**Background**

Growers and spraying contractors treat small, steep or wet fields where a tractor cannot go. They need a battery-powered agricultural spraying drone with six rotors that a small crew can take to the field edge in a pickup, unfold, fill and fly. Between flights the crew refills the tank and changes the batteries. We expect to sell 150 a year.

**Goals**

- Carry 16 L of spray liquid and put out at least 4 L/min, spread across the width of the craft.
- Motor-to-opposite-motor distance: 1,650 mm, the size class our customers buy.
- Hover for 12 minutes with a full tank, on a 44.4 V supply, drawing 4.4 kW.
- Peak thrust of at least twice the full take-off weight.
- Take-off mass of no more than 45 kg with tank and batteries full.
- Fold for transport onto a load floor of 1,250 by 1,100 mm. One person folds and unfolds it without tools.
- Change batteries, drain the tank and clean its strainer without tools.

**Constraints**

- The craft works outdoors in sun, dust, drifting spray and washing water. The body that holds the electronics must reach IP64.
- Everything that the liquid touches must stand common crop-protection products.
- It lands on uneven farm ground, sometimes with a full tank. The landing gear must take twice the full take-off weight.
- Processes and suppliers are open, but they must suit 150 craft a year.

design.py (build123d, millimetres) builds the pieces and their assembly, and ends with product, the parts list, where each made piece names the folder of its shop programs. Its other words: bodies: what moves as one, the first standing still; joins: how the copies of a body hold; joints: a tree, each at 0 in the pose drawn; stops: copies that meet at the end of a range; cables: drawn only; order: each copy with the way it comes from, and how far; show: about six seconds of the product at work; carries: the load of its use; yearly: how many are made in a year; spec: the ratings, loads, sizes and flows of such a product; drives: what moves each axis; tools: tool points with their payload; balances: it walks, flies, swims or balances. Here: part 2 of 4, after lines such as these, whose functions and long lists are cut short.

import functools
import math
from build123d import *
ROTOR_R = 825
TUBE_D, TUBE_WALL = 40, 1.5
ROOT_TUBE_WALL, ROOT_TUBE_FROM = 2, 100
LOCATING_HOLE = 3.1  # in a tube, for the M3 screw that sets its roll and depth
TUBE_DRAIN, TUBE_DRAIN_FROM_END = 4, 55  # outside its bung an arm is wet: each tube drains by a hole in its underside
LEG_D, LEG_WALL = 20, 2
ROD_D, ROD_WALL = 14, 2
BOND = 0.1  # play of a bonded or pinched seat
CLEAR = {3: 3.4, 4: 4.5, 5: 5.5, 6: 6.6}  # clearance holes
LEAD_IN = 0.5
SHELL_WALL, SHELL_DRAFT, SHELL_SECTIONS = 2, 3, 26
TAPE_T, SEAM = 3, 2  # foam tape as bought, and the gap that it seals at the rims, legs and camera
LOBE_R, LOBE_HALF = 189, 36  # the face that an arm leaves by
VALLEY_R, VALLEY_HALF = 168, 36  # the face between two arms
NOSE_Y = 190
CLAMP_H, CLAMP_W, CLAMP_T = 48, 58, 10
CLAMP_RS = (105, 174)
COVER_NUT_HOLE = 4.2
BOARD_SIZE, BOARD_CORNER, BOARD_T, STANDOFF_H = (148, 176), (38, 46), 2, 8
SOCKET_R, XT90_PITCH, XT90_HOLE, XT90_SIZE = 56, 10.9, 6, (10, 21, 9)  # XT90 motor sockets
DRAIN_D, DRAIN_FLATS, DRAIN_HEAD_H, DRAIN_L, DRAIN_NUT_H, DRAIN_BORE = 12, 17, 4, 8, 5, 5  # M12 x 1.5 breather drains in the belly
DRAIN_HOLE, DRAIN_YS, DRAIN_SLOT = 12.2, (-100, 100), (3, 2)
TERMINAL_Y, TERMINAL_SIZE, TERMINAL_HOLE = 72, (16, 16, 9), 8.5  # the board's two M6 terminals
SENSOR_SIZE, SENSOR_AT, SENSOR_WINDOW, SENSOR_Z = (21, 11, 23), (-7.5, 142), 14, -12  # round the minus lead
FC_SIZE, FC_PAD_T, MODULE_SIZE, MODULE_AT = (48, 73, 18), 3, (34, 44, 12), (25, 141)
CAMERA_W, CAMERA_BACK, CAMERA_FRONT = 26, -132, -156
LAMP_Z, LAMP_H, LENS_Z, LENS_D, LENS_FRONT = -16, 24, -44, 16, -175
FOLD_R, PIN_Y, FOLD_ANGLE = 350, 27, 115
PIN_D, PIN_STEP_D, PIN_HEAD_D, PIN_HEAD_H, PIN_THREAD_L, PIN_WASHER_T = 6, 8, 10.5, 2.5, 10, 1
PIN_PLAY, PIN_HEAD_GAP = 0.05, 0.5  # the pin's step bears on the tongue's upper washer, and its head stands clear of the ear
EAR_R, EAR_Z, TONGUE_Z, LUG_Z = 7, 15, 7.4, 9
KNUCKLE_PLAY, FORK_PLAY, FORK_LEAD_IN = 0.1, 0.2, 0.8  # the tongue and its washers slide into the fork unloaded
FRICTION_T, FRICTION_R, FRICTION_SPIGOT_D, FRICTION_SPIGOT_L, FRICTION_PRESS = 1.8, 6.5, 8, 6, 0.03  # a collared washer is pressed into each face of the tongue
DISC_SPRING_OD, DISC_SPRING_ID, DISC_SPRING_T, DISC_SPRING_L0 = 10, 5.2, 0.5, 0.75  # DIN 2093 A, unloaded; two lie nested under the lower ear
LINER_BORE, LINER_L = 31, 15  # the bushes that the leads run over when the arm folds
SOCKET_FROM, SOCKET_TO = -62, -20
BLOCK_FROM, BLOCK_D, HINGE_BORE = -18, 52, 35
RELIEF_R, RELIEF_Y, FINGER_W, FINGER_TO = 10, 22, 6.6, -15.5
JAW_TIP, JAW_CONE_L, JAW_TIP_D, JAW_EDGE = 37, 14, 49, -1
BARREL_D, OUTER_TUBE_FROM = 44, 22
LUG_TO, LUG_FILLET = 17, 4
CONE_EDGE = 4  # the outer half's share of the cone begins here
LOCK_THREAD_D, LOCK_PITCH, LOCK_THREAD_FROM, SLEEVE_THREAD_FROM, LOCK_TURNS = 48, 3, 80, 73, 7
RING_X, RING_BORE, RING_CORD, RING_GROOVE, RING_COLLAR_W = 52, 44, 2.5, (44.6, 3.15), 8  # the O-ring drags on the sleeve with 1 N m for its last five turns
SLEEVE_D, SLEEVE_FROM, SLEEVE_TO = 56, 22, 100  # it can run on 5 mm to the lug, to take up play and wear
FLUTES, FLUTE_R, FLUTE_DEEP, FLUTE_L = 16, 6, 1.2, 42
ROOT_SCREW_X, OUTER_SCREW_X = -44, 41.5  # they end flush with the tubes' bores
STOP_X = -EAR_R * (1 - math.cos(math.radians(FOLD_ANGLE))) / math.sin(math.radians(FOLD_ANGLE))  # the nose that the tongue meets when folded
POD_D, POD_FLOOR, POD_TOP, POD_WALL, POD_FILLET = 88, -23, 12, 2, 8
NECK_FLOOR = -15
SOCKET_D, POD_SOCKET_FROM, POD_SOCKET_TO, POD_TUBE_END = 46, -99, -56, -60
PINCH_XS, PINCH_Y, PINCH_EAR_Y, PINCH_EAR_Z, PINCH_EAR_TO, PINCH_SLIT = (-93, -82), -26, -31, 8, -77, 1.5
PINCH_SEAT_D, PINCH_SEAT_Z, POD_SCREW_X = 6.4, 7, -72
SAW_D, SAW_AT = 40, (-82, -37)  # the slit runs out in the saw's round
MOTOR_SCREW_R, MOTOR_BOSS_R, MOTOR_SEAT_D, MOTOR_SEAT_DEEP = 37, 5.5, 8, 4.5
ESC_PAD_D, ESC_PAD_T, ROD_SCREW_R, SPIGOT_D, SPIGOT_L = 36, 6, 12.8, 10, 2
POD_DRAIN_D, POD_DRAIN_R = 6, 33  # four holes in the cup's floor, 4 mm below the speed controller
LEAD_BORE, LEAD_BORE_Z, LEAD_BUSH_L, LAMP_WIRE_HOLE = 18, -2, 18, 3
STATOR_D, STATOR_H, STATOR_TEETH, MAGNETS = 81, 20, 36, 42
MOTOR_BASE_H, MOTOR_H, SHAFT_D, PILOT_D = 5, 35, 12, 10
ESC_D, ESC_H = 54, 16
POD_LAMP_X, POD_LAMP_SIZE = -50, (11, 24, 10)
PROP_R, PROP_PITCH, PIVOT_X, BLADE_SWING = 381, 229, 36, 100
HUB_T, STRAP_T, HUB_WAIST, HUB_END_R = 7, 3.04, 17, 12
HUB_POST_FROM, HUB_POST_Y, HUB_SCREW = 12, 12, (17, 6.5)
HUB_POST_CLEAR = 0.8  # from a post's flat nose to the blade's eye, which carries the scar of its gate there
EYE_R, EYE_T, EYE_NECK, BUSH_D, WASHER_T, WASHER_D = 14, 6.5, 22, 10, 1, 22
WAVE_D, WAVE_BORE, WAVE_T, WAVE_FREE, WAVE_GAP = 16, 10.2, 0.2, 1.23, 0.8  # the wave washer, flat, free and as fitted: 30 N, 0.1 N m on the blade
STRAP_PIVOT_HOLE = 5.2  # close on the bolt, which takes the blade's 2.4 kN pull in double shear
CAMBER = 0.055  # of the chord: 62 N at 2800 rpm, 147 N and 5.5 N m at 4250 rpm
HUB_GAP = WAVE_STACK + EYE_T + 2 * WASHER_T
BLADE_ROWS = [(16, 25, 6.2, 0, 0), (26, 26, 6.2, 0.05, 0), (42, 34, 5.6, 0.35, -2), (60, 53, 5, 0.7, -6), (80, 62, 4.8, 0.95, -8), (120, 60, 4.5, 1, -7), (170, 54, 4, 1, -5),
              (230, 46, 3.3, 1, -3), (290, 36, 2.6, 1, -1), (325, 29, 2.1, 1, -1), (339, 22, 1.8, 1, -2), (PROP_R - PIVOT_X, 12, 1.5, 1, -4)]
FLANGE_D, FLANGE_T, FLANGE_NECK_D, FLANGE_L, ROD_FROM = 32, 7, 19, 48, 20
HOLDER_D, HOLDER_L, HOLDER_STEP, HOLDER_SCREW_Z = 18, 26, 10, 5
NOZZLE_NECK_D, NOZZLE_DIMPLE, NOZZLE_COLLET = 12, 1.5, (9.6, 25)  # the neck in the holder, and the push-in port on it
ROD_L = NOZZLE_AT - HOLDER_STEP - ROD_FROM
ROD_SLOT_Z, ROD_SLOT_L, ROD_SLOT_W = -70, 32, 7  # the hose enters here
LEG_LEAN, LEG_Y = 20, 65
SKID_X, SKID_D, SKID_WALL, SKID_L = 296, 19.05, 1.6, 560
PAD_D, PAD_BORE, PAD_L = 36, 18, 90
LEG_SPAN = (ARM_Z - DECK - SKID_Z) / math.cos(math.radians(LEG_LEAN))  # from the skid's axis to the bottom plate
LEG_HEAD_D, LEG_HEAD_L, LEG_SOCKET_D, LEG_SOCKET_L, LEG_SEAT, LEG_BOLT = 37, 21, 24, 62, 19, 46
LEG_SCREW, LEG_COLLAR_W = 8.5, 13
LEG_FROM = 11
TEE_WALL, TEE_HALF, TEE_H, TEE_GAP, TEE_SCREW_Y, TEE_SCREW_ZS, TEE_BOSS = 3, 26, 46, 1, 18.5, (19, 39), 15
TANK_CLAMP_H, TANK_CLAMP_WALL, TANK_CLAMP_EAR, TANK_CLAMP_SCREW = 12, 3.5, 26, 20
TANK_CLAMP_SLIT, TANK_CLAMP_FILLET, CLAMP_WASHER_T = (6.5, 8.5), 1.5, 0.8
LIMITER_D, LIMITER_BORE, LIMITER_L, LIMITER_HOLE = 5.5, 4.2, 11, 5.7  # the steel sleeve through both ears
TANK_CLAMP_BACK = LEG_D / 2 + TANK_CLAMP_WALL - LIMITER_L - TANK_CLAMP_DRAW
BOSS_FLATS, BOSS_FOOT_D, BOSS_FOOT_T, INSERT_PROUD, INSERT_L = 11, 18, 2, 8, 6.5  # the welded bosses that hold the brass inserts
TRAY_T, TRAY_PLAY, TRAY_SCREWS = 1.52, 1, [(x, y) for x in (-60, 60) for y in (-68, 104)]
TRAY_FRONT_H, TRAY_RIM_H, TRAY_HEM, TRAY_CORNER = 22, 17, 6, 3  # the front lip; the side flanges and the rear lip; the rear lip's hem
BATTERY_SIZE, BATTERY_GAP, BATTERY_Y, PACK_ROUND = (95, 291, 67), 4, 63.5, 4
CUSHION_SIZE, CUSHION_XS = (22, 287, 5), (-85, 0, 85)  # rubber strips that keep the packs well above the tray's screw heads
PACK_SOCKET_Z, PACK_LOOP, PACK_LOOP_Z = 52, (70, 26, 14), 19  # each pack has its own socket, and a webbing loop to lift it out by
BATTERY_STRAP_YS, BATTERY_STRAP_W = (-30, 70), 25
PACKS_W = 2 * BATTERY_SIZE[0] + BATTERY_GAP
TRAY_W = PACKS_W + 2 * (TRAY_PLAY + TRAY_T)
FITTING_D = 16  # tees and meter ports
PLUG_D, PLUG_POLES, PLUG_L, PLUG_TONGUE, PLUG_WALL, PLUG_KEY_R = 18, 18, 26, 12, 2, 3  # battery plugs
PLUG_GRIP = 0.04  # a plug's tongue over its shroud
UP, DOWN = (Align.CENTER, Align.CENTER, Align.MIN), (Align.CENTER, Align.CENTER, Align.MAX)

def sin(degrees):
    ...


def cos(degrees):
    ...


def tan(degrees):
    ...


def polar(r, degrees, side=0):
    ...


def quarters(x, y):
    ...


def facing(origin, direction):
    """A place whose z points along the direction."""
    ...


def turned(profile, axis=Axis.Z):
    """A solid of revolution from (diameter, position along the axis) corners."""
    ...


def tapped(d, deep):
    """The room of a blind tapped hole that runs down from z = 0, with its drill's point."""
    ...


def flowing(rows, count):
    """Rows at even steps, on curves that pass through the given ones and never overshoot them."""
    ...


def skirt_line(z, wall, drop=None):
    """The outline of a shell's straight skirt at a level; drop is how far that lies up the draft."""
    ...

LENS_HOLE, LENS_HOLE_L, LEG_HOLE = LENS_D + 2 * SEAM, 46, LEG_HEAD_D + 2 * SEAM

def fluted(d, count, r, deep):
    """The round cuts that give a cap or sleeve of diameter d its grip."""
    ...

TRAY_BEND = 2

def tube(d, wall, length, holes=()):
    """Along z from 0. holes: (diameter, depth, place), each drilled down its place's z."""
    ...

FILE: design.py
# Arm and leg tubes are roll-wrapped carbon, which the tube maker cuts and drills. At 147 N a root tube bears 44 MPa, and its motor rises 5 mm.
ROOT_TUBE_L = FOLD_R + SOCKET_TO - ROOT_TUBE_FROM
ROOT_TUBE_HOLES = [(LOCATING_HOLE, 4, facing((0, TUBE_D / 2, FOLD_R + ROOT_SCREW_X - ROOT_TUBE_FROM), (0, 1, 0))),
                   (LOCATING_HOLE, 4, facing((-TUBE_D / 2, 0, CLAMP_RS[0] - ROOT_TUBE_FROM), (-1, 0, 0))),
                   (TUBE_DRAIN, 4, facing((TUBE_D / 2, 0, ROOT_TUBE_L - TUBE_DRAIN_FROM_END), (1, 0, 0)))]
OUTER_TUBE_L = ROTOR_R + POD_TUBE_END - FOLD_R - OUTER_TUBE_FROM
OUTER_TUBE_HOLES = [(LOCATING_HOLE, 4, facing((0, TUBE_D / 2, x - OUTER_TUBE_FROM), (0, 1, 0))) for x in (OUTER_SCREW_X, ROTOR_R + POD_SCREW_X - FOLD_R)]
OUTER_TUBE_HOLES += [(TUBE_DRAIN, 4, facing((TUBE_D / 2, 0, OUTER_TUBE_L - TUBE_DRAIN_FROM_END), (1, 0, 0)))]
TUBE_SEAT = TUBE_D + BOND


def make_root_tube():
    with BuildPart() as root:
        add(tube(TUBE_D, ROOT_TUBE_WALL, ROOT_TUBE_L, ROOT_TUBE_HOLES))
        chamfer(root.edges().group_by(Axis.Z)[0].sort_by(SortBy.RADIUS)[-1], LEAD_IN)
    return root.part


def make_outer_tube():
    return tube(TUBE_D, TUBE_WALL, OUTER_TUBE_L, OUTER_TUBE_HOLES)


JAW_BORE, SLOT_FLOOR = BARREL_D + BOND, PIN_Y - EAR_R - 2 * KNUCKLE_PLAY
SLOT_FROM, SLOT_TO = -TONGUE_Z - FRICTION_T, TONGUE_Z + FRICTION_T + FORK_PLAY
ROOT_SCREW, OUTER_SCREW = (facing((x, BARREL_D / 2, 0), (0, 1, 0)) for x in (ROOT_SCREW_X, OUTER_SCREW_X))
ROOT_SOCKET_OUTSIDE = [(BARREL_D - 2 * LEAD_IN, SOCKET_FROM), (BARREL_D, SOCKET_FROM + LEAD_IN), (BARREL_D, BLOCK_FROM)]
ROOT_SOCKET_INSIDE = [(TUBE_SEAT + 2 * LEAD_IN, SOCKET_FROM), (TUBE_SEAT, SOCKET_FROM + LEAD_IN), (TUBE_SEAT, SOCKET_TO), (HINGE_BORE, SOCKET_TO)]
JAW_OUTSIDE = [(JAW_TIP_D, JAW_TIP), (BLOCK_D, JAW_TIP - JAW_CONE_L), (BLOCK_D, EAR_R)]
JAW_INSIDE = [(JAW_BORE + 2 * LEAD_IN, JAW_TIP), (JAW_BORE, JAW_TIP - LEAD_IN), (JAW_BORE, EAR_R), (HINGE_BORE, EAR_R)]


def make_hinge_root():
    with BuildPart() as root:
        with BuildSketch(Plane.YZ.offset(BLOCK_FROM)):
            Circle(BLOCK_D / 2)
            Rectangle(PIN_Y + EAR_R, 2 * EAR_Z, align=(Align.MIN, Align.CENTER))
            with Locations(*[(RELIEF_Y, s * (EAR_Z + RELIEF_R)) for s in (-1, 1)]):
                Circle(RELIEF_R, mode=Mode.SUBTRACT)  # room for the pin's head and nut
            Circle(HINGE_BORE / 2, mode=Mode.SUBTRACT)
        extrude(amount=EAR_R - BLOCK_FROM)
        fillet(root.edges().filter_by(Axis.Z).group_by(Axis.Y)[-1].sort_by(Axis.X)[-1], EAR_R)
        add(turned(ROOT_SOCKET_OUTSIDE + [(HINGE_BORE, BLOCK_FROM)] + ROOT_SOCKET_INSIDE[::-1], Axis.X))
        add(turned(JAW_OUTSIDE + JAW_INSIDE[-2::-1], Axis.X))
        with Locations((EAR_R, JAW_EDGE, 0)):
            Box(JAW_TIP, BLOCK_D, BLOCK_D + 2, align=(Align.MIN, Align.MIN, Align.CENTER), mode=Mode.SUBTRACT)  # the jaw is open to the side of the fold
        with BuildSketch(Plane.XZ.offset(-SLOT_FLOOR)):
            Polygon((STOP_X, SLOT_FROM), (EAR_R - FORK_LEAD_IN, SLOT_FROM), (EAR_R + FORK_LEAD_IN, SLOT_FROM - 2 * FORK_LEAD_IN), (EAR_R + FORK_LEAD_IN, SLOT_TO + 2 * FORK_LEAD_IN),
                    (EAR_R - FORK_LEAD_IN, SLOT_TO), (STOP_X, SLOT_TO), align=None)
            with Locations((FINGER_TO, SLOT_FROM + FINGER_W / 2), (FINGER_TO, SLOT_TO - FINGER_W / 2)):
                SlotOverall(-FINGER_TO, FINGER_W, align=(Align.MIN, Align.CENTER))  # clear corners either side of the stop
        extrude(amount=-3 * EAR_R, mode=Mode.SUBTRACT)
        with Locations((0, PIN_Y, 0)):
            Cylinder(PIN_D / 2, BLOCK_D, mode=Mode.SUBTRACT)
            add(turned([(0, 0), (PIN_STEP_D, 0), (PIN_STEP_D, EAR_Z - LEAD_IN), (PIN_STEP_D + 2 * LEAD_IN, EAR_Z), (0, EAR_Z)]), mode=Mode.SUBTRACT)
        with Locations(ROOT_SCREW):
            Cylinder(1.5, 8, mode=Mode.SUBTRACT)  # M3
    return root.part


THREAD_FLANK = 2
COLLAR_FROM, COLLAR_TO = RING_X - RING_COLLAR_W / 2, RING_X + RING_COLLAR_W / 2
BARREL_OUTSIDE = [(BARREL_D, JAW_TIP), (BARREL_D, COLLAR_FROM - THREAD_FLANK), (LOCK_THREAD_D, COLLAR_FROM), (LOCK_THREAD_D, COLLAR_TO), (BARREL_D, COLLAR_TO),
                  (BARREL_D, LOCK_THREAD_FROM - THREAD_FLANK), (LOCK_THREAD_D, LOCK_THREAD_FROM), (LOCK_THREAD_D, SLEEVE_TO - THREAD_FLANK), (BARREL_D, SLEEVE_TO)]
BARREL_INSIDE = [(TUBE_SEAT + 2 * LEAD_IN, SLEEVE_TO), (TUBE_SEAT, SLEEVE_TO - LEAD_IN), (TUBE_SEAT, OUTER_TUBE_FROM), (HINGE_BORE, OUTER_TUBE_FROM)]
CONE_OUTSIDE = [*JAW_OUTSIDE[:2], (BLOCK_D, LUG_TO)]


def outer_cone():
    """The half that completes the jaw's cone, so that the sleeve wedges both halves of the hinge together."""
    with BuildPart() as cone:
        with BuildSketch(Plane.YZ.offset(LUG_TO)) as section:
            Circle(BARREL_D / 2)
            with Locations((CONE_EDGE, 0)):
                Rectangle(BLOCK_D, 2 * BLOCK_D, align=(Align.MIN, Align.CENTER))
            fillet(section.vertices().filter_by(lambda v: abs(v.Y) < BARREL_D / 2 and 0 < v.X < BARREL_D / 2), LUG_FILLET)
        extrude(amount=JAW_TIP - LUG_TO)
        add(turned([(0, JAW_TIP), *CONE_OUTSIDE, (0, LUG_TO)], Axis.X), mode=Mode.INTERSECT)
    return cone.part


def make_hinge_outer():
    with BuildPart() as outer:
        with BuildSketch(Plane.YZ.offset(EAR_R)) as collar:
            Circle(BARREL_D / 2)
            Rectangle(PIN_Y + EAR_R, 2 * LUG_Z, align=(Align.MIN, Align.CENTER))
            fillet(collar.vertices().filter_by(lambda v: 0 < v.X < PIN_Y and abs(v.Y) > 1), LUG_FILLET)
        extrude(amount=LUG_TO - EAR_R)
        chamfer(outer.edges().filter_by(Axis.Z).group_by(Axis.Y)[-1].sort_by(Axis.X)[-1], 4)
        with BuildSketch(Plane.XY.offset(-TONGUE_Z)):
            with Locations((0, PIN_Y)):
                Circle(EAR_R)
                Rectangle(EAR_R, 2 * EAR_R, align=(Align.MIN, Align.CENTER))
                Circle(FRICTION_SPIGOT_D / 2, mode=Mode.SUBTRACT)
        extrude(amount=2 * TONGUE_Z)
        add(outer_cone())
        add(turned([(0, JAW_TIP), *BARREL_OUTSIDE, (0, SLEEVE_TO)], Axis.X))
        add(turned([(0, SLEEVE_TO), *BARREL_INSIDE, (HINGE_BORE, EAR_R), (0, EAR_R)], Axis.X), mode=Mode.SUBTRACT)
        with Locations(facing((RING_X - RING_GROOVE[1] / 2, 0, 0), (1, 0, 0))):
            add(washer(RING_GROOVE[0], SLEEVE_D, RING_GROOVE[1]), mode=Mode.SUBTRACT)
        with Locations(OUTER_SCREW):
            Cylinder(1.5, 8, mode=Mode.SUBTRACT)  # M3
    return outer.part


FRICTION_OUTSIDE = [(FRICTION_SPIGOT_D - LEAD_IN, -FRICTION_SPIGOT_L), (FRICTION_SPIGOT_D + FRICTION_PRESS, 2 * LEAD_IN - FRICTION_SPIGOT_L), (FRICTION_SPIGOT_D + FRICTION_PRESS, 0),
                    (2 * FRICTION_R, 0), (2 * FRICTION_R, FRICTION_T - LEAD_IN), (2 * (FRICTION_R - LEAD_IN), FRICTION_T)]


def make_friction_washer():
    """Its spigot holds it in the tongue, and is the pin's bearing. The lower one rubs on the fork's ear, the upper one under the pin's step."""
    return turned(FRICTION_OUTSIDE + [(PIN_D, FRICTION_T), (PIN_D, -FRICTION_SPIGOT_L)])


PIN_SHANK, PIN_JOURNAL = PIN_D - PIN_PLAY, PIN_STEP_D - PIN_PLAY
PIN_STEP, PIN_EXIT = TONGUE_Z + FRICTION_T - EAR_Z - PIN_HEAD_GAP, -2 * EAR_Z - PIN_HEAD_GAP  # from under the head: the step, and the lower ear's outer face
PIN_OUTSIDE = [(4, PIN_EXIT - PIN_THREAD_L), (5, PIN_EXIT - PIN_THREAD_L + LEAD_IN), (5, PIN_EXIT + LEAD_IN), (PIN_SHANK, PIN_EXIT + 2 * LEAD_IN), (PIN_SHANK, PIN_STEP),
               (PIN_JOURNAL, PIN_STEP), (PIN_JOURNAL, 0), (PIN_HEAD_D, 0), (PIN_HEAD_D, PIN_HEAD_H - LEAD_IN), (PIN_HEAD_D - 2 * LEAD_IN, PIN_HEAD_H)]
PIN_FLATS = 9


def make_hinge_pin():
    with BuildPart() as pin:
        add(turned([(0, PIN_OUTSIDE[0][1]), *PIN_OUTSIDE, (0, PIN_HEAD_H)]))
        Box(PIN_HEAD_D, PIN_FLATS, 100, mode=Mode.INTERSECT)  # spanner flats
    return pin.part


SLEEVE_OUTSIDE = [(SLEEVE_D - 1, SLEEVE_FROM), (SLEEVE_D, SLEEVE_FROM + LEAD_IN), (SLEEVE_D, SLEEVE_TO - 5), (SLEEVE_D - 4, SLEEVE_TO)]
SLEEVE_MOUTH = [(JAW_TIP_D + (BLOCK_D - JAW_TIP_D) * (JAW_TIP - SLEEVE_FROM) / JAW_CONE_L, SLEEVE_FROM), (JAW_TIP_D, JAW_TIP), (JAW_TIP_D, SLEEVE_THREAD_FROM)]


def make_lock_sleeve():
    with BuildPart() as sleeve:
        add(turned(SLEEVE_OUTSIDE + [(LOCK_THREAD_D, SLEEVE_TO), (LOCK_THREAD_D, SLEEVE_THREAD_FROM)] + SLEEVE_MOUTH[::-1], Axis.X))
        with BuildSketch(Plane.YZ.offset(SLEEVE_TO)):
            add(fluted(SLEEVE_D, FLUTES, FLUTE_R, FLUTE_DEEP))
        extrude(amount=-FLUTE_L, mode=Mode.SUBTRACT)
    return sleeve.part


MOTOR_SCREWS = [polar(MOTOR_SCREW_R, a) for a in (45, 135, 225, 315)]
ROD_SCREWS = [polar(ROD_SCREW_R, a) for a in (0, 120, 240)]
POD_DRAINS = [polar(POD_DRAIN_R, a) for a in (0, 90, 180, 270)]
POD_SCREW = facing((POD_SCREW_X, SOCKET_D / 2, 0), (0, 1, 0))


def make_motor_mount():
    with BuildPart() as socket:
        with BuildSketch(Plane.YZ.offset(POD_SOCKET_FROM)) as end:
            Circle(SOCKET_D / 2)
            Rectangle(-PINCH_EAR_Y, 2 * PINCH_EAR_Z, align=(Align.MAX, Align.CENTER))
            fillet(end.vertices().filter_by(lambda v: PINCH_EAR_Y + 1 < v.X < 0 and abs(v.Y) > 1), POD_FILLET)
        extrude(amount=POD_SOCKET_TO - POD_SOCKET_FROM)
        with BuildSketch() as behind_ear:
            Polygon((PINCH_EAR_TO, PINCH_EAR_Y), (PINCH_EAR_TO, PINCH_EAR_Y - 5), (0, PINCH_EAR_Y - 5), (0, -SOCKET_D / 2), (PINCH_EAR_TO + 10, -SOCKET_D / 2), align=None)
            fillet(behind_ear.vertices().group_by(Axis.Y)[-1].sort_by(Axis.X)[0], POD_FILLET)
        extrude(amount=SOCKET_D, both=True, mode=Mode.SUBTRACT)
    with BuildPart() as mount:
        with BuildSketch(Plane.XY.offset(NECK_FLOOR)) as neck:
            Circle(POD_D / 2)
            Rectangle(-POD_SOCKET_TO, SOCKET_D, align=(Align.MAX, Align.CENTER))
            fillet(neck.vertices().filter_by(lambda v: POD_SOCKET_TO + 1 < v.X < 0 and abs(v.Y) > 1), POD_FILLET)
        extrude(amount=POD_TOP - NECK_FLOOR)
        with Locations((0, 0, POD_FLOOR)):
            Cylinder(POD_D / 2, NECK_FLOOR - POD_FLOOR, align=UP)
        chamfer(mount.edges().group_by(Axis.Z)[0], 1)
        add(socket.part)
        with BuildSketch(Plane.XY.offset(POD_TOP)) as room:
            Circle(POD_D / 2 - POD_WALL)
            with PolarLocations(MOTOR_SCREW_R + 5, 4, 45):
                SlotCenterToCenter(10, 2 * MOTOR_BOSS_R, mode=Mode.SUBTRACT)
            offset(amount=-6)
            offset(amount=6)  # round corners beside the bosses
        extrude(amount=POD_FLOOR + POD_WALL - POD_TOP, mode=Mode.SUBTRACT)
        with Locations((0, 0, POD_FLOOR)):
            Cylinder(ESC_PAD_D / 2, ESC_PAD_T, align=UP)
            Cylinder(SPIGOT_D / 2, SPIGOT_L + LEAD_IN, align=UP, mode=Mode.SUBTRACT)
            with Locations(*ROD_SCREWS):
                Cylinder(1.5, ESC_PAD_T, align=UP, mode=Mode.SUBTRACT)  # M3
            with Locations(*POD_DRAINS):
                Cylinder(POD_DRAIN_D / 2, POD_WALL, align=UP, mode=Mode.SUBTRACT)
            with Locations(*MOTOR_SCREWS):
                Cylinder(CLEAR[4] / 2, POD_TOP - POD_FLOOR, align=UP, mode=Mode.SUBTRACT)
                Cylinder(MOTOR_SEAT_D / 2, MOTOR_SEAT_DEEP, align=UP, mode=Mode.SUBTRACT)
        seat = TUBE_D + BOND / 2
        add(turned([(0, POD_SOCKET_FROM), (seat + 2 * LEAD_IN, POD_SOCKET_FROM), (seat, POD_SOCKET_FROM + LEAD_IN), (seat, POD_TUBE_END), (0, POD_TUBE_END)], Axis.X), mode=Mode.SUBTRACT)
        with Locations(facing((POD_TUBE_END, 0, LEAD_BORE_Z), (1, 0, 0))):
            Cylinder(LEAD_BORE / 2, 24, align=UP, mode=Mode.SUBTRACT)
        with Locations((POD_LAMP_X, 0, NECK_FLOOR)):
            Cylinder(LAMP_WIRE_HOLE / 2, 8, align=UP, mode=Mode.SUBTRACT)
        with BuildSketch():
            with Locations((SAW_AT[0] - SAW_D / 2, SAW_AT[1])):
                SlotCenterToCenter(SAW_D, SAW_D)
        extrude(amount=PINCH_SLIT / 2, both=True, mode=Mode.SUBTRACT)
        with Locations(*[(x, PINCH_Y, 0) for x in PINCH_XS]):
            Cylinder(CLEAR[3] / 2, SOCKET_D / 2, align=UP, mode=Mode.SUBTRACT)
            Cylinder(1.5, SOCKET_D / 2, align=DOWN, mode=Mode.SUBTRACT)  # M3 in the lower ear
            with Locations((0, 0, PINCH_SEAT_Z)):
                Cylinder(PINCH_SEAT_D / 2, SOCKET_D / 2, align=UP, mode=Mode.SUBTRACT)
        with Locations(POD_SCREW):
            Cylinder(1.5, 8, mode=Mode.SUBTRACT)  # M3, for the locating screw
    return mount.part


# ================================================================ propellers
HUB_SCREWS, PIVOTS = quarters(*HUB_SCREW), [(PIVOT_X, 0), (-PIVOT_X, 0)]


def link_outline():
    """Round at each pivot and at the waist, joined by tangents."""
    lean = math.degrees(math.asin((HUB_WAIST - HUB_END_R) / PIVOT_X))
    waist, eye = polar(HUB_WAIST, 90 - lean), polar(HUB_END_R, 90 - lean)
    with BuildSketch() as outline:
        Circle(HUB_WAIST)
        with PolarLocations(0, 2):
            Polygon((waist[0], -waist[1]), (PIVOT_X + eye[0], -eye[1]), (PIVOT_X + eye[0], eye[1]), waist, align=None)
        with Locations(*PIVOTS):
            Circle(HUB_END_R)
    return outline.sketch


def make_hub():
    apex = PIVOT_X - EYE_R / cos(BLADE_SWING - 90)
    corner = apex - HUB_POST_Y * tan(BLADE_SWING - 90)  # a blade's neck meets these faces at the ends of its swing
    nose = PIVOT_X - EYE_R - HUB_POST_CLEAR
    nose_y = (apex - nose) / tan(BLADE_SWING - 90)
    with BuildPart() as hub:
        extrude(link_outline(), HUB_T)
        with BuildSketch(Plane.XY.offset(HUB_T)) as posts:
            with PolarLocations(0, 2):
                Polygon((HUB_POST_FROM, -HUB_POST_Y), (corner, -HUB_POST_Y), (nose, -nose_y), (nose, nose_y), (corner, HUB_POST_Y), (HUB_POST_FROM, HUB_POST_Y), align=None)
            fillet(posts.vertices().filter_by(lambda v: abs(v.Y) > HUB_POST_Y / 2), 2)
        extrude(amount=HUB_GAP)
        for d, spots in ((PILOT_D, [(0, 0)]), (CLEAR[4], HUB_SCREWS), (5, PIVOTS)):
            with Locations(*spots):
                Cylinder(d / 2, HUB_T + HUB_GAP, align=UP, mode=Mode.SUBTRACT)
    return hub.part


def hub_strap_outline():
    with BuildSketch() as strap:
        add(link_outline())
        for d, spots in ((16, [(0, 0)]), (CLEAR[4], HUB_SCREWS), (STRAP_PIVOT_HOLE, PIVOTS)):
            with Locations(*spots):
                Circle(d / 2, mode=Mode.SUBTRACT)
    return strap.sketch


def make_hub_strap():
    with BuildPart() as strap:
        extrude(hub_strap_outline(), STRAP_T)
    return strap.part


BUSH_L, BUSH_BORE, BUSH_SHANK = HUB_GAP, 5.1, BUSH_D - 0.2  # as long as the posts: the bolt is fully tightened on metal
BUSH_OUTSIDE = [(BUSH_SHANK, 0), (BUSH_SHANK, BUSH_L - 0.3), (BUSH_SHANK - 0.6, BUSH_L)]


def make_blade_bush():
    return turned(BUSH_OUTSIDE + [(BUSH_BORE, BUSH_L), (BUSH_BORE, 0)])


def blade_sections(hand):
    """For each station, the points of the upper and the lower face from trailing to leading edge. hand 1 turns anticlockwise from above."""
    sections = []
    for x, chord, thick, twist, sweep in flowing(BLADE_ROWS, 28):
        angle = twist * math.degrees(math.atan(PROP_PITCH / (2 * math.pi * (PIVOT_X + x))))
        faces = []
        for side in (1, -1):
            points = []
            for k in range(13):
                u = -cos(15 * k)  # -1 at the trailing edge
                height = side * thick / 2 * sin(15 * k) * (1 + 0.3 * twist * u) + CAMBER * twist * chord * (1 - u * u)
                y, z = polar(u * chord / 2, angle, height)
                points.append(Vector(x, hand * (y + sweep), z))
            faces.append(points)
        sections.append(faces)
    return sections


def blade_eye():
    """The root that lies between the washers, with draft from its middle."""
    with BuildPart() as eye:
        with BuildSketch():
            Circle(EYE_R)
            Rectangle(EYE_NECK, 2 * EYE_R, align=(Align.MIN, Align.CENTER))
        extrude(amount=EYE_T / 2, both=True, taper=2)
        Cylinder(BUSH_D / 2, EYE_T, mode=Mode.SUBTRACT)
    return eye.part


def blade(hand):
    wires = [Wire([Edge.make_spline(points, parameters=list(range(13))) for points in faces]) for faces in blade_sections(hand)]
    with BuildPart() as part:
        add(Solid.make_loft(wires))
        add(blade_eye())
    return part.part


def make_blade_ccw():
    return blade(1)


def make_blade_cw():
    return blade(-1)


# ================================================================ drop rods
FLANGE_OUTSIDE = [(FLANGE_NECK_D - 2, -FLANGE_L), (FLANGE_NECK_D, 2 - FLANGE_L), (FLANGE_NECK_D, -FLANGE_T), (FLANGE_D - 2, -FLANGE_T), (FLANGE_D, 1 - FLANGE_T), (FLANGE_D, 0),
                  (SPIGOT_D - BOND, 0), (SPIGOT_D - BOND, SPIGOT_L - LEAD_IN), (SPIGOT_D - BOND - 2 * LEAD_IN, SPIGOT_L)]
FLANGE_SEAT = [(ROD_D + BOND + 2 * LEAD_IN, -FLANGE_L), (ROD_D + BOND, LEAD_IN - FLANGE_L), (ROD_D + BOND, -ROD_FROM)]


def make_rod_flange():
    with BuildPart() as flange:
        add(turned(FLANGE_OUTSIDE + [(0, SPIGOT_L), (0, -ROD_FROM)] + FLANGE_SEAT[::-1]))
        with Locations(*ROD_SCREWS):
            Cylinder(CLEAR[3] / 2, FLANGE_T, align=DOWN, mode=Mode.SUBTRACT)
    return flange.part


ROD_SLOT_AT = ROD_FROM + ROD_L + ROD_SLOT_Z  # from the rod's lower end


def make_drop_rod():
    with BuildPart() as rod:
        add(tube(ROD_D, ROD_WALL, ROD_L))
        with BuildSketch(Plane.YZ):
            with Locations((0, ROD_SLOT_AT)):
                SlotOverall(ROD_SLOT_L, ROD_SLOT_W, rotation=90)
        extrude(amount=-ROD_D, mode=Mode.SUBTRACT)
    return rod.part


HOLDER_OUTSIDE = [(HOLDER_D - 1, 0), (HOLDER_D, LEAD_IN), (HOLDER_D, HOLDER_L - 1), (HOLDER_D - 2, HOLDER_L)]
HOLDER_INSIDE = [(ROD_D + BOND + 2 * LEAD_IN, HOLDER_L), (ROD_D + BOND, HOLDER_L - LEAD_IN), (ROD_D + BOND, HOLDER_STEP), (NOZZLE_NECK_D + BOND, HOLDER_STEP), (NOZZLE_NECK_D + BOND, LEAD_IN),
                 (NOZZLE_NECK_D + BOND + 2 * LEAD_IN, 0)]
HOLDER_SCREW = facing((-HOLDER_D / 2, 0, HOLDER_SCREW_Z), (-1, 0, 0))


def make_nozzle_holder():
    """Bonded on the rod. The hose is drawn out below and pushed into the nozzle, which then goes up into the holder and is held by one screw."""
    with BuildPart() as holder:
        add(turned(HOLDER_OUTSIDE + HOLDER_INSIDE))
        with Locations(HOLDER_SCREW):
            Cylinder(1.5, 8, mode=Mode.SUBTRACT)  # M3
    return holder.part


# ================================================================ landing gear
LEG_SOCKET_TOP = LEG_HEAD_D / 2 * tan(LEG_LEAN) + 1
LEG_SOCKET_OUTSIDE = [(LEG_SOCKET_D - 2, -LEG_SOCKET_L), (LEG_SOCKET_D, 1 - LEG_SOCKET_L), (LEG_SOCKET_D, -LEG_HEAD_L - 5), (LEG_HEAD_D, -LEG_HEAD_L), (LEG_HEAD_D, LEG_SOCKET_TOP)]
LEG_SOCKET_SEAT = [(LEG_D + BOND + 2 * LEAD_IN, -LEG_SOCKET_L), (LEG_D + BOND, LEAD_IN - LEG_SOCKET_L), (LEG_D + BOND, -LEG_SEAT)]
LEG_SOCKET_FACE = Rot(0, LEG_LEAN, 0)  # level when the leg leans
LEG_SOCKET_TAPS, LEG_TAP_L = [LEG_SOCKET_FACE * Pos(x, y) for x, y in quarters(LEG_SCREW, LEG_SCREW)], 8
LEG_L = LEG_SPAN - LEG_SEAT - LEG_FROM
LEG_HOLES = [(CLEAR[4], LEG_D + 2, facing((LEG_D / 2, 0, LEG_SPAN - LEG_BOLT - LEG_FROM), (1, 0, 0)))]


def make_leg_socket():
    with BuildPart() as socket:
        add(turned(LEG_SOCKET_OUTSIDE + [(0, LEG_SOCKET_TOP), (0, -LEG_SEAT)] + LEG_SOCKET_SEAT[::-1]))
        split(bisect_by=Plane(LEG_SOCKET_FACE), keep=Keep.BOTTOM)
        with Locations(*LEG_SOCKET_TAPS):
            add(tapped(4, LEG_TAP_L), mode=Mode.SUBTRACT)
        with Locations(facing((0, 0, -LEG_BOLT), (1, 0, 0))):
            Cylinder(CLEAR[4] / 2, LEG_HEAD_D, mode=Mode.SUBTRACT)
    return socket.part


def make_leg():
    return tube(LEG_D, LEG_WALL, LEG_L, LEG_HOLES)


SKID_HOLES = [(CLEAR[3], SKID_D + 2, facing((SKID_D / 2, 0, SKID_L / 2 + s * LEG_Y), (1, 0, 0))) for s in (-1, 1)]


def make_skid():
    return tube(SKID_D, SKID_WALL, SKID_L, SKID_HOLES)


def make_skid_pad():
    return tube(PAD_D, (PAD_D - PAD_BORE) / 2, PAD_L)


TEE_SCREWS = [(s * TEE_SCREW_Y, y) for s in (-1, 1) for y in TEE_SCREW_ZS]


def tee_body(wall):
    """The crossed rounds of a tee: skid along x, leg along y."""
    with BuildPart() as rounds:
        Cylinder(SKID_D / 2 + wall, 2 * TEE_HALF + 4, rotation=(0, 90, 0))
        with Locations(facing((0, 0 if wall else LEG_FROM, 0), (0, 1, 0))):
            Cylinder(LEG_D / 2 + wall - (0.6 if wall else 0), TEE_H + 2, align=UP)
    return rounds.part

def tee_plan():
    """The half tee's sides, with their draft."""
    with BuildPart() as plan:
        with BuildSketch(Plane.XY.offset(TEE_GAP / 2)) as outline:
            Polygon((-TEE_HALF, -SKID_D), (TEE_HALF, -SKID_D), (TEE_HALF, TEE_SCREW_ZS[0] - 6), (TEE_SCREW_Y + 5.5, TEE_SCREW_ZS[0]), (TEE_SCREW_Y + 5.5, TEE_H),
                    (-TEE_SCREW_Y - 5.5, TEE_H), (-TEE_SCREW_Y - 5.5, TEE_SCREW_ZS[0]), (-TEE_HALF, TEE_SCREW_ZS[0] - 6), align=None)
            fillet(outline.vertices().group_by(Axis.Y)[-1], 5)
        extrude(amount=LEG_D, taper=1.5)
    return plan.part


def make_tee_half():
    with BuildPart() as half:
        add(tee_body(TEE_WALL))
        Box(2 * TEE_HALF + 4, TEE_H + 2, TEE_GAP / 2 + TEE_WALL, align=(Align.CENTER, Align.MIN, Align.MIN))
        Cone(5, 4.2, TEE_BOSS, align=UP)
        add(tee_plan(), mode=Mode.INTERSECT)
        add(tee_body(0), mode=Mode.SUBTRACT)
        with Locations((0, 0), *TEE_SCREWS):
            Cylinder(CLEAR[3] / 2, TEE_BOSS, align=UP, mode=Mode.SUBTRACT)
    return half.part


def make_tank_clamp(drilled=True):
    """A P-clamp: the leg runs along z, and the tank lies toward -x."""
    ring = LEG_D / 2 + TANK_CLAMP_WALL
    with BuildPart() as clamp:
        with BuildSketch() as outline:
            Circle(ring)
            with Locations((-ring, 0)):
                Rectangle(ring - TANK_CLAMP_BACK, TANK_CLAMP_EAR, align=(Align.MIN, Align.MIN))
            fillet(outline.vertices().sort_by_distance((-TANK_CLAMP_BACK, ring))[0], TANK_CLAMP_FILLET)
        extrude(amount=TANK_CLAMP_H / 2, both=True, taper=1)
        Cylinder(LEG_D / 2, TANK_CLAMP_H, mode=Mode.SUBTRACT)
        with BuildSketch(Plane.XZ):
            near, far, draft = -TANK_CLAMP_SLIT[0], -TANK_CLAMP_SLIT[1], TANK_CLAMP_H / 2 * tan(1)
            Polygon((near, 0), (near + draft, TANK_CLAMP_H / 2), (far - draft, TANK_CLAMP_H / 2), (far, 0), (far - draft, -TANK_CLAMP_H / 2), (near + draft, -TANK_CLAMP_H / 2), align=None)
        extrude(amount=TANK_CLAMP_EAR + 1, dir=(0, 1, 0), mode=Mode.SUBTRACT)
        if drilled:
            with Locations(TANK_CLAMP_HOLE):
                Cylinder(LIMITER_HOLE / 2, 2 * ring, mode=Mode.SUBTRACT)
    return clamp.part


TANK_CLAMP_HOLE = facing((-TANK_CLAMP_BACK, TANK_CLAMP_SCREW, 0), (1, 0, 0))


def make_clamp_limiter():
    """It takes the screw's 1500 N from washer to insert, so that the nylon bears only its own spring."""
    return washer(LIMITER_BORE, LIMITER_D, LIMITER_L)


# ================================================================ standard parts
CAP_HEADS = {3: (5.5, 2.5), 4: (7, 3), 5: (8.5, 4)}  # ISO 4762: head, key
BUTTON_HEADS = {3: (5.7, 1.65, 2), 4: (7.6, 2.2, 2.5), 5: (9.5, 2.75, 3), 6: (10.5, 3.3, 4)}  # ISO 7380: head, height, key
LOCK_NUTS = {3: (5.5, 2.4, 4), 4: (7, 3.2, 5), 5: (8, 4.7, 6.2)}  # ISO 10511: flats, hexagon, height


def hexagon(flats, height):
    with BuildPart() as prism:
        with BuildSketch():
            RegularPolygon(flats / 2, 6, major_radius=False)
        extrude(amount=height)
    return prism.part


def socket_screw(d, length, head, height, key):
    with BuildPart() as screw:
        add(turned([(0, -length), (0.77 * d, -length), (d, 0.12 * d - length), (d, 0), *head, (0, height)]))
        with Locations((0, 0, 0.45 * height)):
            add(hexagon(key, height), mode=Mode.SUBTRACT)
    return screw.part


@functools.cache
def cap_screw(d, length):
    head, key = CAP_HEADS[d]
    return socket_screw(d, length, [(head, 0), (head, 0.9 * d), (0.9 * head, d)], d, key)


@functools.cache
def button_screw(d, length):
    head, height, key = BUTTON_HEADS[d]
    return socket_screw(d, length, [(head, 0), (head, 0.15 * height), (0.85 * head, 0.55 * height), (1.25 * key, height)], height, key)


def set_screw(d, length):
    with BuildPart() as screw:
        add(turned([(0, -length), (0.77 * d, -length), (d, 0.12 * d - length), (d, 0), (0, 0)]))
        with Locations((0, 0, -d / 2)):
            add(hexagon(d / 2, d), mode=Mode.SUBTRACT)
    return screw.part


def nut(d, flats, hexagon_h, height):
    with BuildPart() as part:
        add(hexagon(flats, hexagon_h))
        Cylinder(0.46 * flats, height, align=UP)
        Cylinder(d / 2, height, align=UP, mode=Mode.SUBTRACT)
    return part.part


@functools.cache
def lock_nut(d):
    return nut(d, *LOCK_NUTS[d])


COVER_NUT_H = 1.5  # shank and body alike


def make_cover_nut():
    knurl = COVER_NUT_HOLE + 0.08  # its teeth, 4.7 across, cut their own way
    return turned([(3, -COVER_NUT_H), (knurl, -COVER_NUT_H), (knurl, 0), (5.6, 0), (5.6, COVER_NUT_H), (3, COVER_NUT_H)])


def washer(bore, d, thickness):
    return turned([(bore, 0), (d, 0), (d, thickness), (bore, thickness)])


def make_lead_bush():
    """An open bush that lines the pod's lead bore; z runs from the tube's end into the pod."""
    with BuildPart() as bush:
        add(turned([(LEAD_BORE - 2, -1.5), (LEAD_BORE + 3, -1.5), (LEAD_BORE + 3, 0), (LEAD_BORE + 0.6, 0), (LEAD_BORE + 0.6, LEAD_BUSH_L), (LEAD_BORE - 2, LEAD_BUSH_L)]))
        Box(LEAD_BORE, LAMP_WIRE_HOLE, 3 * LEAD_BUSH_L, align=(Align.MIN, Align.CENTER, Align.CENTER), mode=Mode.SUBTRACT)
    return bush.part


def make_hinge_liner():
    with BuildPart() as liner:
        add(washer(LINER_BORE, HINGE_BORE - BOND, LINER_L))
        fillet(liner.edges().filter_by(GeomType.CIRCLE).group_by(SortBy.RADIUS)[0], 1.5)
    return liner.part


def make_wave_washer():
    """Three waves, at their working height."""
    wave = (WAVE_GAP - WAVE_T) / 2
    rims = [Edge.make_spline([(*polar(d / 2, a), wave + wave * cos(3 * a)) for a in range(0, 360, 10)], periodic=True) for d in (WAVE_BORE, WAVE_D)]
    with BuildPart() as ring:
        extrude(Face.make_surface_from_curves(*rims), amount=WAVE_T, dir=(0, 0, 1))
    return ring.part


def make_sleeve_ring():
    with BuildPart() as ring:
        Torus((RING_BORE + RING_CORD) / 2, RING_CORD / 2)
    return ring.part


def make_disc_spring():
    with BuildPart() as disc:
        with BuildSketch(Plane.XZ) as section:
            Polygon((DISC_SPRING_OD / 2, 0), (DISC_SPRING_OD / 2, DISC_SPRING_T), (DISC_SPRING_ID / 2, DISC_SPRING_L0), (DISC_SPRING_ID / 2, DISC_SPRING_L0 - DISC_SPRING_T), align=None)
            fillet(section.vertices(), 0.12 * DISC_SPRING_T)
        revolve(axis=Axis.Z)
    return disc.part


LUG_HOLE, LUG_B, LUG_T, LUG_L, LUG_TUBE, LUG_INNER, LUG_BARREL = 6.4, 12, 2, 30, 7.5, 5.5, 11  # tube lug 16 mm2, M6
LUG_END = LUG_L - LUG_B / 2


def make_lead_lug():
    with BuildPart() as lug:
        with BuildSketch():
            Circle(LUG_B / 2)
            Rectangle(LUG_B / 2 + 0.1, LUG_B, align=(Align.MIN, Align.CENTER))
            Circle(LUG_HOLE / 2, mode=Mode.SUBTRACT)
        extrude(amount=LUG_T)
        for x, width, height, r in ((LUG_B / 2, LUG_B, LUG_T, 0.2 * LUG_T), (LUG_END - LUG_BARREL, LUG_TUBE, LUG_TUBE, LUG_TUBE / 2 - 0.02)):
            with BuildSketch(Plane.YZ.offset(x)):
                RectangleRounded(width, height, r, align=(Align.CENTER, Align.MIN))
        loft()
        with Locations(facing((LUG_END - LUG_BARREL, 0, LUG_TUBE / 2), (1, 0, 0))):
            add(washer(LUG_INNER, LUG_TUBE, LUG_BARREL))
    return lug.part


def make_board_terminal():
    with BuildPart() as terminal:
        add(unit_box(TERMINAL_SIZE, 1))
        Cylinder(TERMINAL_HOLE / 2 - 0.15, BOARD_T + 1, align=DOWN)
        Cylinder(3, 4 * TERMINAL_SIZE[2], mode=Mode.SUBTRACT)
    return terminal.part


def make_current_sensor():
    with BuildPart() as sensor:
        add(unit_box(SENSOR_SIZE))
        with Locations(facing((0, 0, CLAMP_H / 2 + SENSOR_Z), (0, 1, 0))):
            Cylinder(SENSOR_WINDOW / 2, 2 * SENSOR_SIZE[1], mode=Mode.SUBTRACT)
    return sensor.part


CONNECTORS = {"pump": (14, 50), "flow": (10, 40), "receiver": (6, 30)}  # diameter and length, mated: no two fit each other


def inline_connector(name):
    d, length = CONNECTORS[name]
    half = [(0.9 * d, 0), (d, 0.05 * d), (d, 0.3 * length), (0.6 * d, length / 2), (0, length / 2)]
    return turned([(across, -z) for across, z in half[:0:-1]] + half)


HEXAGON_STANDOFF_M = 3  # thread, major diameter
HEXAGON_STANDOFF_L = 8  # length
HEXAGON_STANDOFF_AF = 5.5  # width across flats
HEXAGON_STANDOFF_DEPTH = 4.0  # thread depth from each end; half of L where it runs right through


def make_hexagon_standoff_standoff():
    up = (Align.CENTER, Align.CENTER, Align.MIN)
    with BuildPart() as standoff:
        Cylinder(0.59 * HEXAGON_STANDOFF_AF, HEXAGON_STANDOFF_L, align=up)
        chamfer(standoff.edges().filter_by(GeomType.CIRCLE), 0.08 * HEXAGON_STANDOFF_AF)  # turned ends, which cut the hexagon's corners
        with BuildSketch():
            RegularPolygon(HEXAGON_STANDOFF_AF / 2, 6, major_radius=False, rotation=30)
        extrude(amount=HEXAGON_STANDOFF_L, mode=Mode.INTERSECT)
        with Locations((0, 0, 0), (0, 0, HEXAGON_STANDOFF_L - HEXAGON_STANDOFF_DEPTH)):
            Cylinder(HEXAGON_STANDOFF_M / 2, HEXAGON_STANDOFF_DEPTH, align=up, mode=Mode.SUBTRACT)  # threads, at their major diameter
    return standoff.part


INSERT_FLOOR = INSERT_PROUD - INSERT_L
INSERT_OUTSIDE = [(6.3, INSERT_PROUD), (6.3, INSERT_PROUD - 2), (5.3, INSERT_PROUD - 2), (5.3, INSERT_FLOOR + 2), (6.3, INSERT_FLOOR + 2), (6.3, INSERT_FLOOR)]  # two knurled bands


def make_tank_insert():
    return turned([(4, INSERT_PROUD), *INSERT_OUTSIDE, (4, INSERT_FLOOR)])


def make_tank_boss():
    """Spun by its hexagon, and welded with its whole foot onto the unbroken wall; drawn with its weld bead melted down."""
    with BuildPart() as boss:
        add(turned([(0, 0), (BOSS_FOOT_D, 0), (BOSS_FOOT_D, BOSS_FOOT_T), (BOSS_FLATS - 1, 2 * BOSS_FOOT_T), (0, 2 * BOSS_FOOT_T)]))
        add(hexagon(BOSS_FLATS, INSERT_PROUD))
        add(turned([(0, INSERT_PROUD), *INSERT_OUTSIDE, (4.4, INSERT_FLOOR), (4.4, INSERT_FLOOR - LEAD_IN), (0, INSERT_FLOOR - LEAD_IN)]), mode=Mode.SUBTRACT)
    return boss.part


def seam_tape(degrees):
    """The length that lies on the lower shell's rim between two arms."""
    with BuildPart() as tape:
        extrude(Face(skirt_line(0, 0), [skirt_line(0, TAPE_T)]), TAPE_T / 2, both=True)
        with PolarLocations(LOBE_R, 6):
            Box(20, CLAMP_H, CLAMP_H, mode=Mode.SUBTRACT)
    return tape.solids().sort_by_distance((*polar(VALLEY_R, degrees), 0))[0]


def make_lamp_collar():
    with BuildPart() as collar:
        with BuildSketch(Plane.XZ.offset(NOSE_Y - 1)):
            with Locations((0, LAMP_Z)):
                RectangleRounded(CAMERA_W + 2 * TAPE_T, LAMP_H + 2 * TAPE_T, 1)
                Rectangle(CAMERA_W, LAMP_H, mode=Mode.SUBTRACT)
        extrude(amount=-2 * TAPE_T)
    return collar.part


def make_lens_collar():
    """Trimmed to the slope of the chin."""
    top, bottom = (LENS_Z + s * (LENS_D / 2 + TAPE_T) for s in (1, -1))
    with BuildPart() as collar:
        with BuildSketch(Plane.YZ):
            Polygon((1 - NOSE_Y, top), (CAMERA_FRONT + 1, bottom), (CAMERA_FRONT + 11, bottom), (LENS_FRONT + 5, top), align=None)
        extrude(amount=LENS_D, both=True)
        with Locations(facing((0, -NOSE_Y, LENS_Z), (0, -1, 0))):
            Cylinder(LENS_D / 2 + TAPE_T - 0.1, LENS_HOLE_L, align=DOWN, mode=Mode.INTERSECT)
            Cylinder(LENS_D / 2, LENS_HOLE_L, align=DOWN, mode=Mode.SUBTRACT)
    return collar.part


def make_breather_drain():
    """Its cross hole lies level with the shell's floor; the filter in its head lets water out and the barometer breathe."""
    with BuildPart() as plug:
        add(hexagon(DRAIN_FLATS, DRAIN_HEAD_H))
        Cylinder(DRAIN_D / 2, DRAIN_L, align=DOWN)
        Cylinder(DRAIN_BORE / 2, DRAIN_L, align=DOWN, mode=Mode.SUBTRACT)
        with Locations((0, 0, DRAIN_HEAD_H)):
            Cylinder(DRAIN_BORE, LEAD_IN, align=DOWN, mode=Mode.SUBTRACT)  # down to the filter's face
        with Locations(facing((0, 0, -SHELL_WALL - DRAIN_SLOT[1] / 2), (0, 1, 0))):
            Cylinder(DRAIN_SLOT[0] / 2, 2 * DRAIN_D, mode=Mode.SUBTRACT)
    return plug.part


def make_drain_nut():
    with BuildPart() as castle:
        add(nut(DRAIN_D, DRAIN_FLATS, DRAIN_NUT_H, DRAIN_NUT_H))
        with PolarLocations(0, 3):
            Box(DRAIN_SLOT[0], 2 * DRAIN_FLATS, DRAIN_SLOT[1], align=UP, mode=Mode.SUBTRACT)
    return castle.part


def make_skid_plug():
    """Three thin fins, larger than the tube's bore, bend as it goes in."""
    fin, shank = SKID_D - 2 * SKID_WALL + 0.7, SKID_D - 2 * SKID_WALL - 2.5
    fins = [corner for z in (-3, -6, -9) for corner in ((shank, z), (fin, z), (fin, z - 0.4), (shank, z - 1))]
    return turned([(0, 3), (SKID_D - 3, 3), (SKID_D, 1.5), (SKID_D, 0), (shank, 0), *fins, (shank, -11), (shank - 2.4, -11), (shank - 2.4, 1.6), (0, 1.6)])


def cable_tie(r, other_r, apart, tail):
    """Drawn tight round a tube on the z axis and another round that lies toward +x."""
    lean = math.degrees(math.acos((r - other_r) / apart))
    with BuildPart() as tie:
        with BuildSketch():
            for grow, mode in ((1.2, Mode.ADD), (0, Mode.SUBTRACT)):
                a, b = polar(r + grow, lean), polar(other_r + grow, lean)
                Circle(r + grow, mode=mode)
                Polygon((a[0], -a[1]), (apart + b[0], -b[1]), (apart + b[0], b[1]), a, align=None, mode=mode)
                with Locations((apart, 0)):
                    Circle(other_r + grow, mode=mode)
        extrude(amount=2.4, both=True)
        with Locations((apart + other_r + 0.6, 0, 0)):
            Box(5, 6, 7, align=(Align.MIN, Align.CENTER, Align.CENTER))
            Box(5 + tail, 1.2, 4.8, align=(Align.MIN, Align.CENTER, Align.CENTER))
    return tie.part


HOSE_D, SUCTION_D, FITTING_OFF, PLUG_OFF = 8, 12, (LEG_D + FITTING_D) / 2, (LEG_D + PLUG_D) / 2
HOSE_UNDER = (TUBE_D + HOSE_D) / 2 + 0.3


def make_arm_tie():
    return cable_tie(TUBE_D / 2, HOSE_D / 2 + 0.3, HOSE_UNDER, 10)


def make_fitting_tie():
    return cable_tie(LEG_D / 2, FITTING_D / 2, FITTING_OFF, 1)


def make_plug_tie():
    corner = PLUG_KEY_R + PLUG_WALL
    return cable_tie(LEG_D / 2, math.sqrt(2) * (PLUG_D / 2 - corner) + corner, PLUG_OFF + PLUG_POLES, 1)


# ================================================================ bought units
BEARING_D, BEARING_W, BEARING_ZS, STATOR_Z, STATOR_BORE = 24, 6, (2, 23), 7, 30  # 6901
BELL_ROOF, AIR_GAP, MAGNET_T, BELL_THREAD_L = 32, 0.4, 1.7, 8
PHASE_HOLE = (-25, 0)


def make_motor_base():
    top = BEARING_ZS[1] + BEARING_W
    with BuildPart() as base:
        add(turned([(BEARING_D, 0), (POD_D, 0), (POD_D, MOTOR_BASE_H - 1), (POD_D - 2, MOTOR_BASE_H), (STATOR_BORE, MOTOR_BASE_H), (STATOR_BORE, top), (BEARING_D, top), (BEARING_D, BEARING_ZS[1]),
                    (BEARING_D - 3, BEARING_ZS[1]), (BEARING_D - 3, BEARING_ZS[0] + BEARING_W), (BEARING_D, BEARING_ZS[0] + BEARING_W)]))
        for d, spots in ((4, MOTOR_SCREWS), (14, [PHASE_HOLE])):
            with Locations(*spots):
                Cylinder(d / 2, MOTOR_BASE_H, align=UP, mode=Mode.SUBTRACT)
    return base.part


def make_motor_bearing():
    bore = SHAFT_D + 0.04
    return turned([(bore, 0), (16, 0), (16, 0.4), (21, 0.4), (21, 0), (BEARING_D, 0), (BEARING_D, BEARING_W), (21, BEARING_W), (21, BEARING_W - 0.4), (16, BEARING_W - 0.4), (16, BEARING_W), (bore, BEARING_W)])


def make_motor_stator():
    top = STATOR_Z + STATOR_H
    with BuildPart() as stator:
        add(turned([(STATOR_BORE, STATOR_Z + 6), (50, STATOR_Z + 6), (50, STATOR_Z), (58, STATOR_Z), (60, STATOR_Z - 1.5), (STATOR_D - 5, STATOR_Z - 1.5), (STATOR_D - 3, STATOR_Z), (STATOR_D, STATOR_Z),
                    (STATOR_D, top), (STATOR_D - 3, top), (STATOR_D - 5, top + 1.5), (60, top + 1.5), (58, top), (50, top), (50, top - 6), (STATOR_BORE, top - 6)]))
        with PolarLocations(STATOR_D / 2, STATOR_TEETH):
            Box(21, 1.2, 2 * MOTOR_H, mode=Mode.SUBTRACT)  # between the coils
    return stator.part


def make_motor_magnets():
    ring = STATOR_D / 2 + AIR_GAP + MAGNET_T
    with BuildPart() as magnets:
        with BuildSketch(Plane.XY.offset(STATOR_Z)):
            Circle(ring)
            Circle(ring - MAGNET_T, mode=Mode.SUBTRACT)
            with PolarLocations(ring - MAGNET_T, MAGNETS):
                Rectangle(2 * MAGNET_T - 0.8, 1.2, mode=Mode.SUBTRACT)
        extrude(amount=STATOR_H)
    return magnets.part


def make_motor_bell():
    ring, rim, under, top = STATOR_D + 2 * (AIR_GAP + MAGNET_T), MOTOR_BASE_H + 0.8, BELL_ROOF - 2.5, BEARING_ZS[1] + BEARING_W
    with BuildPart() as bell:
        add(turned([(0, 0), (15, 0), (15, BEARING_ZS[0] - 0.05), (SHAFT_D, BEARING_ZS[0] - 0.05), (SHAFT_D, top + 0.05), (15, top + 0.05), (15, under), (STATOR_BORE + 1, under), (STATOR_BORE + 1, 25), (46, 25), (46, under),
                    (ring, under), (ring, rim), (POD_D, rim), (POD_D, 25), (POD_D - 1, 25.5), (POD_D, 26), (POD_D, BELL_ROOF - 2), (POD_D - 4, BELL_ROOF), (52, BELL_ROOF), (46, MOTOR_H),
                    (PILOT_D - BOND, MOTOR_H), (PILOT_D - BOND, MOTOR_H + 3.5), (PILOT_D - 1, MOTOR_H + 4), (0, MOTOR_H + 4)]))
        with Locations(*[(x, y, MOTOR_H) for x, y in HUB_SCREWS]):
            Cylinder(2, BELL_THREAD_L, align=DOWN, mode=Mode.SUBTRACT)
    return bell.part


def make_speed_controller():
    with BuildPart() as controller:
        Cylinder(ESC_D / 2, ESC_H, align=UP)
        chamfer(controller.edges().group_by(Axis.Z)[-1], 1)
    return controller.part


def unit_box(size, r=2):
    with BuildPart() as box:
        Box(*size, align=UP)
        fillet(box.edges().filter_by(Axis.Z), r)
        chamfer(box.edges().group_by(Axis.Z)[-1], r / 3)
    return box.part


def make_flight_controller():
    with BuildPart() as controller:
        add(unit_box(FC_SIZE, 4))
        with Locations(*[(0, s * (FC_SIZE[1] / 2 - 7), FC_SIZE[2]) for s in (-1, 1)]):
            Box(FC_SIZE[0] - 10, 8, 5, align=DOWN, mode=Mode.SUBTRACT)  # rows of keyed sockets
    return controller.part


PACK_SOCKET = Location((0, BATTERY_SIZE[1] / 2, PACK_SOCKET_Z), (-90, 0, 0))


def battery_plug_face(grow):
    """The tongue of a battery plug: round at the minus pole and square at the plus pole, so that it mates one way only."""
    width = PLUG_D - 2 * PLUG_WALL + grow
    with BuildSketch() as face:
        SlotCenterToCenter(PLUG_POLES, width)
        with Locations((PLUG_POLES / 2, 0)):
            RectangleRounded(width, width, PLUG_KEY_R + grow / 2)
    return face.sketch


def make_battery():
    width, reach, height = PACK_LOOP
    with BuildPart() as pack:
        Box(*BATTERY_SIZE, align=UP)
        fillet(pack.edges().filter_by(Axis.Y), PACK_ROUND)
        chamfer(pack.faces().filter_by(Axis.Y).edges(), 1.5)
        with BuildSketch(Plane(PACK_SOCKET)):
            add(battery_plug_face(0))
        extrude(amount=-PLUG_TONGUE, mode=Mode.SUBTRACT)
        with BuildSketch(Plane.XY.offset(PACK_LOOP_Z)):
            with Locations((0, BATTERY_SIZE[1] / 2)):
                RectangleRounded(width, 2 * reach, 16)
                RectangleRounded(width - 3, 2 * reach - 3, 14.5, mode=Mode.SUBTRACT)
        extrude(amount=height / 2, both=True)
    return pack.part


def make_battery_strap():
    """Round both packs and the tray; z = 0 is the tray's underside."""
    height, thick = BATTERY_SIZE[2] + CUSHION_SIZE[2] + TRAY_T, 1.2
    side = [(TRAY_W / 2, 0), (TRAY_W / 2, TRAY_RIM_H), (PACKS_W / 2, height - 2 * PACK_ROUND), (PACKS_W / 2, height)]
    with BuildSketch() as held:
        Polygon(*side, *[(-x, z) for x, z in reversed(side)], align=None)
        fillet(held.vertices().group_by(Axis.Y)[0], TRAY_BEND + TRAY_T)
        fillet(held.vertices().group_by(Axis.Y)[-1], PACK_ROUND)
    with BuildPart() as strap:
        with BuildSketch(Plane.XZ):
            offset(held.sketch, thick, kind=Kind.INTERSECTION)
            add(held.sketch, mode=Mode.SUBTRACT)
        extrude(amount=BATTERY_STRAP_W / 2, both=True)
        with Locations((TRAY_W / 4, 0, height + thick)):
            Box(60, BATTERY_STRAP_W, thick, align=UP)  # the hook-and-loop lap
    return strap.part


def xt90_outline(less):
    width, length = XT90_SIZE[0] - 2 * less, XT90_SIZE[1] - 2 * less
    with BuildSketch() as outline:
        Rectangle(width, length)
        chamfer(outline.vertices().group_by(Axis.Y)[0], width / 4)  # the key, at the minus pole
    return outline.sketch


def make_motor_socket():
    with BuildPart() as socket:
        extrude(xt90_outline(0), XT90_SIZE[2] - 1)
        extrude(xt90_outline(1), 2 * XT90_SIZE[2] - 2)
        with GridLocations(1, XT90_PITCH, 1, 2):
            Cylinder(XT90_HOLE / 2 - 0.15, BOARD_T + 1.5, align=DOWN)
    return socket.part


def make_motor_plug():
    with BuildPart() as plug:
        extrude(xt90_outline(0), 2 * XT90_SIZE[2] - 2)
        extrude(xt90_outline(1 + PLUG_GRIP / 2), XT90_SIZE[2] - 1, mode=Mode.SUBTRACT)
    return plug.part


def battery_plug_half(tongue):
    with BuildPart() as half:
        with BuildSketch():
            add(battery_plug_face(2 * PLUG_WALL))
        extrude(amount=PLUG_L if tongue else -PLUG_L)
        with BuildSketch():
            add(battery_plug_face(PLUG_GRIP * tongue))
        extrude(amount=-PLUG_TONGUE, mode=Mode.ADD if tongue else Mode.SUBTRACT)
    return half.part


def make_camera():
    with BuildPart() as camera:
        with Locations((0, CAMERA_BACK, LAMP_Z + LAMP_H / 2)):
            Box(CAMERA_W, CAMERA_BACK - CAMERA_FRONT, LAMP_Z + LAMP_H / 2 - LENS_Z, align=(Align.CENTER, Align.MAX, Align.MAX))
            Box(CAMERA_W, CAMERA_BACK + NOSE_Y, LAMP_H, align=(Align.CENTER, Align.MAX, Align.MAX))
        with Locations(facing((0, LENS_FRONT, LENS_Z), (0, -1, 0))):
            Cylinder(LENS_D / 2, CAMERA_BACK - LENS_FRONT, align=DOWN)
            Cone(3, LENS_D / 2 - 2, 2, align=DOWN, mode=Mode.SUBTRACT)
        with Locations(LAMP_PLACE):
            Cylinder(6, 3, align=DOWN, mode=Mode.SUBTRACT)
        with Locations(*CAMERA_TAPS):
            Cylinder(1.5, 7, align=DOWN, mode=Mode.SUBTRACT)
    return camera.part


LAMP_PLACE = facing((0, -NOSE_Y, LAMP_Z), (0, -1, 0))
